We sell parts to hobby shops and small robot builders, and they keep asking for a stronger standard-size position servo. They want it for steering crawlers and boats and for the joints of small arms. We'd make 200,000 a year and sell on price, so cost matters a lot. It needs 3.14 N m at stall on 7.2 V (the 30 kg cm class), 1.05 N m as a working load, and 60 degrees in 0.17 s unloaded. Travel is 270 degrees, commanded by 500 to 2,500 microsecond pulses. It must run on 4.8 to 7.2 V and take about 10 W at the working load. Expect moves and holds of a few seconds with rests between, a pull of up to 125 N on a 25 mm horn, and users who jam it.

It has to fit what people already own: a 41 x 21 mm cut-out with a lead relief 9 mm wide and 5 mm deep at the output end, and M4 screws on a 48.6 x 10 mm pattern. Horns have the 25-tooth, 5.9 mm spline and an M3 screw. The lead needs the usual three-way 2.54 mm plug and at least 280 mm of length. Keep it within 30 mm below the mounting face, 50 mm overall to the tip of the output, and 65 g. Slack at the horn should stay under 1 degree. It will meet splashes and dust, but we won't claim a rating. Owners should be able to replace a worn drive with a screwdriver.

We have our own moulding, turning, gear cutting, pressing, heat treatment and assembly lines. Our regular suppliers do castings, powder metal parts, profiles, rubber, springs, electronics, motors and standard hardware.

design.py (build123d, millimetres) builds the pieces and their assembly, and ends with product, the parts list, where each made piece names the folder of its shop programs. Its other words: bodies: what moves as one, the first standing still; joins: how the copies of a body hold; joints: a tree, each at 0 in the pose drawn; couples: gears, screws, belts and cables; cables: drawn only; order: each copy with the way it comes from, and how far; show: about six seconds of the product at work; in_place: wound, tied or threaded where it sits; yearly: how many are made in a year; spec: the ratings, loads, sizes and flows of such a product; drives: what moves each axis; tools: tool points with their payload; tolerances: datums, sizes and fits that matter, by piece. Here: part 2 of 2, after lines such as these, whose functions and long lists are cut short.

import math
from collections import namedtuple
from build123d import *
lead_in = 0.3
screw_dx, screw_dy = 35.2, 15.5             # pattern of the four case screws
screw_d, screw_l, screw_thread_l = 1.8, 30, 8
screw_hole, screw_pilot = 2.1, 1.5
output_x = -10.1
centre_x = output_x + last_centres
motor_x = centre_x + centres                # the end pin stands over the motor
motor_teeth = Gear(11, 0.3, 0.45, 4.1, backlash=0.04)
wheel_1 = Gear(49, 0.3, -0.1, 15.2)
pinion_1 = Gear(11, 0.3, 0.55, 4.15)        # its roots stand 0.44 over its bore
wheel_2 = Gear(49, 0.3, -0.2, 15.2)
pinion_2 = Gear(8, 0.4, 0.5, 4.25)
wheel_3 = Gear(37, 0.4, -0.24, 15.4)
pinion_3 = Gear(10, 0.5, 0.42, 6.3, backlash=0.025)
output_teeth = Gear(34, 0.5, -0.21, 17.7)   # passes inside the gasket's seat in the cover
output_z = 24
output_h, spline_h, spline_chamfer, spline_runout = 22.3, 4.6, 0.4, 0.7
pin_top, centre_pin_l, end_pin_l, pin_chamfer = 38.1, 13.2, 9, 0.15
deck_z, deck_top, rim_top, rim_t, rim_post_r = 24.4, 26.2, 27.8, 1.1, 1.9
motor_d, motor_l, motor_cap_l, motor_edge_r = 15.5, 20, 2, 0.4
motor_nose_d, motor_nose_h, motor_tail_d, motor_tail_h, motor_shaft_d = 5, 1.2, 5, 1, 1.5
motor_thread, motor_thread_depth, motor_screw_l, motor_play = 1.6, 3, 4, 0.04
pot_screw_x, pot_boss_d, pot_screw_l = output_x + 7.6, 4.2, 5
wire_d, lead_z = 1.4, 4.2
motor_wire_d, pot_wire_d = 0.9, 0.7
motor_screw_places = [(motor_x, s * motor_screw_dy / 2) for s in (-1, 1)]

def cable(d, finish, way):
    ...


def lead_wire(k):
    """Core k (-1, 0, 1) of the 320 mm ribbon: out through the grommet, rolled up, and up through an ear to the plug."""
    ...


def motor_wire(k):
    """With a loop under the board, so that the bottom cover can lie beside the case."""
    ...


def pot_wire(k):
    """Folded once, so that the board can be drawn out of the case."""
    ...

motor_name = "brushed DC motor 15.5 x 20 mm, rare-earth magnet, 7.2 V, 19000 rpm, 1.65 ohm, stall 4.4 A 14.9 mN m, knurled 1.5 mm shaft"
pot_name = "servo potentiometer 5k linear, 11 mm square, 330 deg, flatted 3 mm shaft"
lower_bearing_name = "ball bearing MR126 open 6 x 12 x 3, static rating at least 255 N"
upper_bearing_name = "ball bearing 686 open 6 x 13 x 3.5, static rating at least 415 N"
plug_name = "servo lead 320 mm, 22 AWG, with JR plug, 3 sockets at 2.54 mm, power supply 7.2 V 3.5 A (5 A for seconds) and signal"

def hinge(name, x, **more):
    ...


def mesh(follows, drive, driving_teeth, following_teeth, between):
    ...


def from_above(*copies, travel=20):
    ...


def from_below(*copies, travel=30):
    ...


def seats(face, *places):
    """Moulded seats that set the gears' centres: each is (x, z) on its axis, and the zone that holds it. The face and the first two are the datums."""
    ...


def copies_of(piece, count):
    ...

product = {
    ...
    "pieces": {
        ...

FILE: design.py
        "Wheel 3": {"folder": "wheel_3", "material": "case-hardening steel 16MnCr5", "finish": "steel"},
        "Pinion 1": {"folder": "pinion_1", "material": "case-hardening steel 16MnCr5", "finish": "steel"},
        "Pinion 2": {"folder": "pinion_2", "material": "case-hardening steel 16MnCr5", "finish": "steel"},
        "Pinion 3": {"folder": "pinion_3", "material": "case-hardening steel 16MnCr5", "finish": "steel"},
        "Motor pinion": {"folder": "motor_pinion", "material": "brass C360", "finish": "brass"},
        "Centre pin": {"folder": "centre_pin", "material": "bearing steel 100Cr6", "finish": "steel"},
        "End pin": {"folder": "end_pin", "material": "bearing steel 100Cr6", "finish": "steel"},
        "Pin bush": {"folder": "pin_bush", "material": "brass C360", "finish": "brass"},
        "Board": {"folder": "board", "material": "FR4", "finish": "green plastic"},
        "Motor": {"bought": motor_name, "material": "steel", "finish": "zinc steel", "grams": 8.8,
                  "threads": [{"male": False, "d": motor_thread, "pitch": 0.35, "from": [0, y, 0], "to": [0, y, -motor_thread_depth]} for _, y in motor_screw_places]},
        "Motor rotor": {"bought": motor_name, "material": "steel", "finish": "steel", "grams": 5.2},
        "Heat filler": {"bought": "heat-conducting silicone adhesive, neutral-curing (alkoxy), 2 W/m K, 0.25 ml", "material": "silicone", "finish": "grey rubber", "grams": 0.6},
        "Potentiometer": {"bought": pot_name, "material": "PBT", "finish": "dark grey plastic", "grams": 0.9},
        "Potentiometer shaft": {"bought": pot_name, "material": "acetal", "finish": "black plastic", "grams": 0.2},
        "Lower bearing inner ring": {"bought": lower_bearing_name, "material": "bearing steel 100Cr6", "finish": "steel", "grams": 0.4},
        "Lower bearing outer ring": {"bought": lower_bearing_name, "material": "bearing steel 100Cr6", "finish": "steel", "grams": 0.9},
        "Upper bearing inner ring": {"bought": upper_bearing_name, "material": "bearing steel 100Cr6", "finish": "steel", "grams": 0.6},
        "Upper bearing outer ring": {"bought": upper_bearing_name, "material": "bearing steel 100Cr6", "finish": "steel", "grams": 1.3},
        "Case screw": {"bought": "flange-head tapping screw 1.8 x 30, flange 3.8, plain shank, cross recess", "material": "steel", "finish": "zinc steel", "grams": 0.67,
                       "threads": [{"male": True, "d": screw_d, "pitch": -0.8, "from": [0, 0, screw_thread_l - screw_l], "to": [0, 0, -screw_l]}]},
        "Motor screw": {"bought": "ISO7045 M1.6x4"},
        "Potentiometer screw": {"bought": "flange-head tapping screw 2 x 5, cross recess", "material": "steel", "finish": "zinc steel", "grams": 0.25,
                                "threads": [{"male": True, "d": 2, "pitch": -0.9, "from": [0, 0, 0], "to": [0, 0, -pot_screw_l]}]},
        "Shaft seal": {"bought": "ORING 5.8x0.8"},
        "Screw seal": {"bought": "ORING 1.8x0.5"},
        "Case gasket": {"bought": "lathe-cut rectangular sealing ring 35 x 0.35 x 0.8 NBR", "material": "rubber NBR", "finish": "black rubber", "grams": 0.04},
        "Plug housing": {"bought": plug_name, "material": "PBT", "finish": "#1c1c1e plastic", "grams": 0.25},
        "Plug contact": {"bought": plug_name, "material": "phosphor bronze", "finish": "tin", "grams": 0.07},
    },
    "bodies": {
        "case": ["Frame-1"],
        "output": ["Output gear-1", "Potentiometer shaft-1", "Lower bearing inner ring-1", "Upper bearing inner ring-1"],
        "gear 3": ["Wheel 3-1", "Pinion 3-1"],
        "gear 2": ["Wheel 2-1", "Pinion 2-1"],
        "gear 1": ["Wheel 1-1", "Pinion 1-1"],
        "rotor": ["Motor rotor-1", "Motor pinion-1"],
    },
    "joins": [
        *[[f"Pinion {n}-1", f"Wheel {n}-1", "press"] for n in (1, 2, 3)],
        ["Motor pinion-1", "Motor rotor-1", "press"],
        ["Potentiometer shaft-1", "Output gear-1", "press"],  # between the socket's four ribs only
        ["Centre pin-1", "Frame-1", "press"],
        ["End pin-1", "Frame-1", "press"],
        *[[bush, "Top cover-1", "press"] for bush in copies_of("Pin bush", 2)],
        ["Lower bearing outer ring-1", "Frame-1", "press"],
        ["Upper bearing outer ring-1", "Top cover-1", "press"],
        ["Label-1", "Top cover-1", "glue"],
        *[["Heat filler-1", metal, "glue"] for metal in ("Motor-1", "Shell-1")],
    ],
    # The output has no hard stop: its 270 degrees are the controller's, within the potentiometer's 330.
    "joints": [hinge("output", output_x, range=[-135, 135]), hinge("gear 3", centre_x), hinge("gear 2", motor_x), hinge("gear 1", centre_x), hinge("rotor", motor_x)],
    "couples": [
        mesh("gear 3", "output", output_teeth, pinion_3, ["Pinion 3-1", "Output gear-1"]),
        mesh("gear 2", "gear 3", wheel_3, pinion_2, ["Pinion 2-1", "Wheel 3-1"]),
        mesh("gear 1", "gear 2", wheel_2, pinion_1, ["Pinion 1-1", "Wheel 2-1"]),
        mesh("rotor", "gear 1", wheel_1, motor_teeth, ["Motor pinion-1", "Wheel 1-1"]),
    ],
    # 312:1. At 7.2 V the motor runs at 18500 rpm, 0.17 s for 60 degrees. Behind lead and bridge (0.11 ohm) it stalls at 4.1 A and 14 mN m.
    # The greased train passes 75 to 78% of that, 3.3 to 3.4 N m, and the rated stall torque of 3.14 N m (32 kg cm) down to 72%. A third is the working load.
    "drives": [{"joint": "output", "by": ["Motor-1", "Motor rotor-1"], "rated": 1.05, "peak": 3.14, "speed": 352, "brake": False}],
    # A servo is rated by torque, not by a weight on its shaft: 4 kg is the working pull on a 25 mm horn
    "tools": [{"on": "Output gear-1", "at": [output_x, 0, output_z + output_h], "payload_kg": 4}],
    # Supply: 4.8 to 7.2 V from the host, 0.2 A running, 4.1 A stalled (3.4 A with a hot winding), on the red and brown cores to J1. The host fuses it, and stops the servo by cutting it.
    # Logic: 4 V, 10 mA, from the regulator U2, for the controller U1, the potentiometer and the thermistor.
    # Command: pulses of 500 to 2500 microseconds on the orange core, to U1.
    # Motor: H-bridge Q1 to Q4 (12 A), two wires from J2; between pulses and before reversing its two low sides short the motor. No holding brake.
    # Potentiometer: U1's analogue input, three wires from the pads RV1.
    # Overload: U1 cuts the drive to a third after 3 s at full drive without movement, and stops it while the thermistor R10 beside the motor is over 70 C.
    "cables": [
        *[cable(wire_d, f"{colour} plastic", lead_wire(k)) for k, colour in zip((-1, 0, 1), ("#f39a2b", "#c81e28", "#4a2c2c"))],
        *[cable(motor_wire_d, f"{colour} plastic", motor_wire(k)) for k, colour in enumerate(("black", "red"))],
        *[cable(pot_wire_d, f"{colour} plastic", pot_wire(k)) for k, colour in enumerate(("black", "white", "red"))],
    ],
    # Grease: synthetic, with PTFE, NLGI 2, 0.3 g in all: on both pins, in the gears' bores, on all teeth, in both bearings and on the seals.
    "order": [
        {"put": ["Frame-1"]},
        from_above("Lower bearing inner ring-1", "Lower bearing outer ring-1"),  # pressed by its outer ring
        from_above("Centre pin-1", "End pin-1"),
        {"group": "motor", "steps": [{"put": ["Motor-1", "Motor rotor-1"]}, from_above("Motor pinion-1")]},
        from_below("@motor"),
        from_above(*copies_of("Motor screw", 2)),  # with thread lock
        from_below("Shell-1"),
        # Each gear's bore is tried with a plug gauge after pressing, and greased as it goes on
        {"group": "gear 1", "steps": [{"put": ["Wheel 1-1"]}, from_above("Pinion 1-1")]},
        from_above("@gear 1"),
        {"group": "gear 2", "steps": [{"put": ["Wheel 2-1"]}, from_above("Pinion 2-1")]},
        from_above("@gear 2"),
        from_above("Output gear-1"),  # with its socket along the case
        {"group": "gear 3", "steps": [{"put": ["Wheel 3-1"]}, from_below("Pinion 3-1")]},
        from_above("@gear 3"),
        from_above("Case gasket-1", travel=25),
        # The upper bearing is pressed in by its outer ring and shuts the seal in; both stay in the cover when it is lifted
        {"group": "top", "steps": [{"put": ["Top cover-1"]}, from_below(*copies_of("Pin bush", 2)), from_below("Shaft seal-1"),
                                   from_below("Upper bearing inner ring-1", "Upper bearing outer ring-1")]},
        from_above("@top", travel=25),
        from_below("Potentiometer-1", "Potentiometer shaft-1"),  # at mid-travel, with its wires on; it centres on the output gear before it is clamped
        from_below("Potentiometer screw-1"),
        {"put": ["Heat filler-1"], "in_place": "poured"},
        # The board comes with the motor's wires and the lead soldered on, the lead through its grommet; the gasket goes over it onto the lip
        {"group": "bottom", "steps": [{"put": ["Bottom cover-1"]}, from_above("Grommet-1"), from_above("Board-1"), from_above("Case gasket-2")]},
        from_below("@bottom"),  # the five free wire ends are soldered first, to the motor's tabs and the pads RV1
        from_below(*copies_of("Screw seal", 4)),
        from_below(*copies_of("Case screw", 4), travel=40),  # crosswise, 0.05 N m: 23 MPa under each flange
        from_above("Label-1"),
        from_above("Plug housing-1", *copies_of("Plug contact", 3)),
    ],
    "show": [
        {"move": {"output": 135}, "seconds": 1.2},
        {"move": {"output": -135}, "seconds": 2},
        {"move": {"output": 45}, "seconds": 1.4},
        {"move": {"output": -45}, "seconds": 0.8},
        {"move": {"output": 0}, "seconds": 0.6},
    ],
    # The moulds' core pins are corrected on first articles until the gears' seats lie in these zones
    "tolerances": {
        "Frame": seats([motor_x, motor_d / 4, deck_z], (centre_x, deck_top, 0.095), (output_x, deck_top, 0.115),
                       (motor_x, deck_z + motor_nose_h, 0.11), (motor_x, pin_top - end_pin_l + lead_in, 0.11)),
        "Top cover": seats([screw_dx / 2, screw_dy / 2 - screw_pilot, rim_top], (centre_x, pin_top, 0.11), (output_x, pin_top, 0.13), (motor_x, pin_top, 0.13)),
    },
    # At its working load it takes 1.35 A, or 10 W, of which the winding loses 3.
    "spec": {"grams": 58, "volts": 7.2, "watts": 10, "loads": [
        {"joint": "output", "newton_metres": 3.14},
        {"on": "Output gear-1", "newtons": 125, "way": [0, 1, 0], "at": [output_x, 0, output_z + output_h - spline_h / 2]}]},  # stall, on a 25 mm horn
}
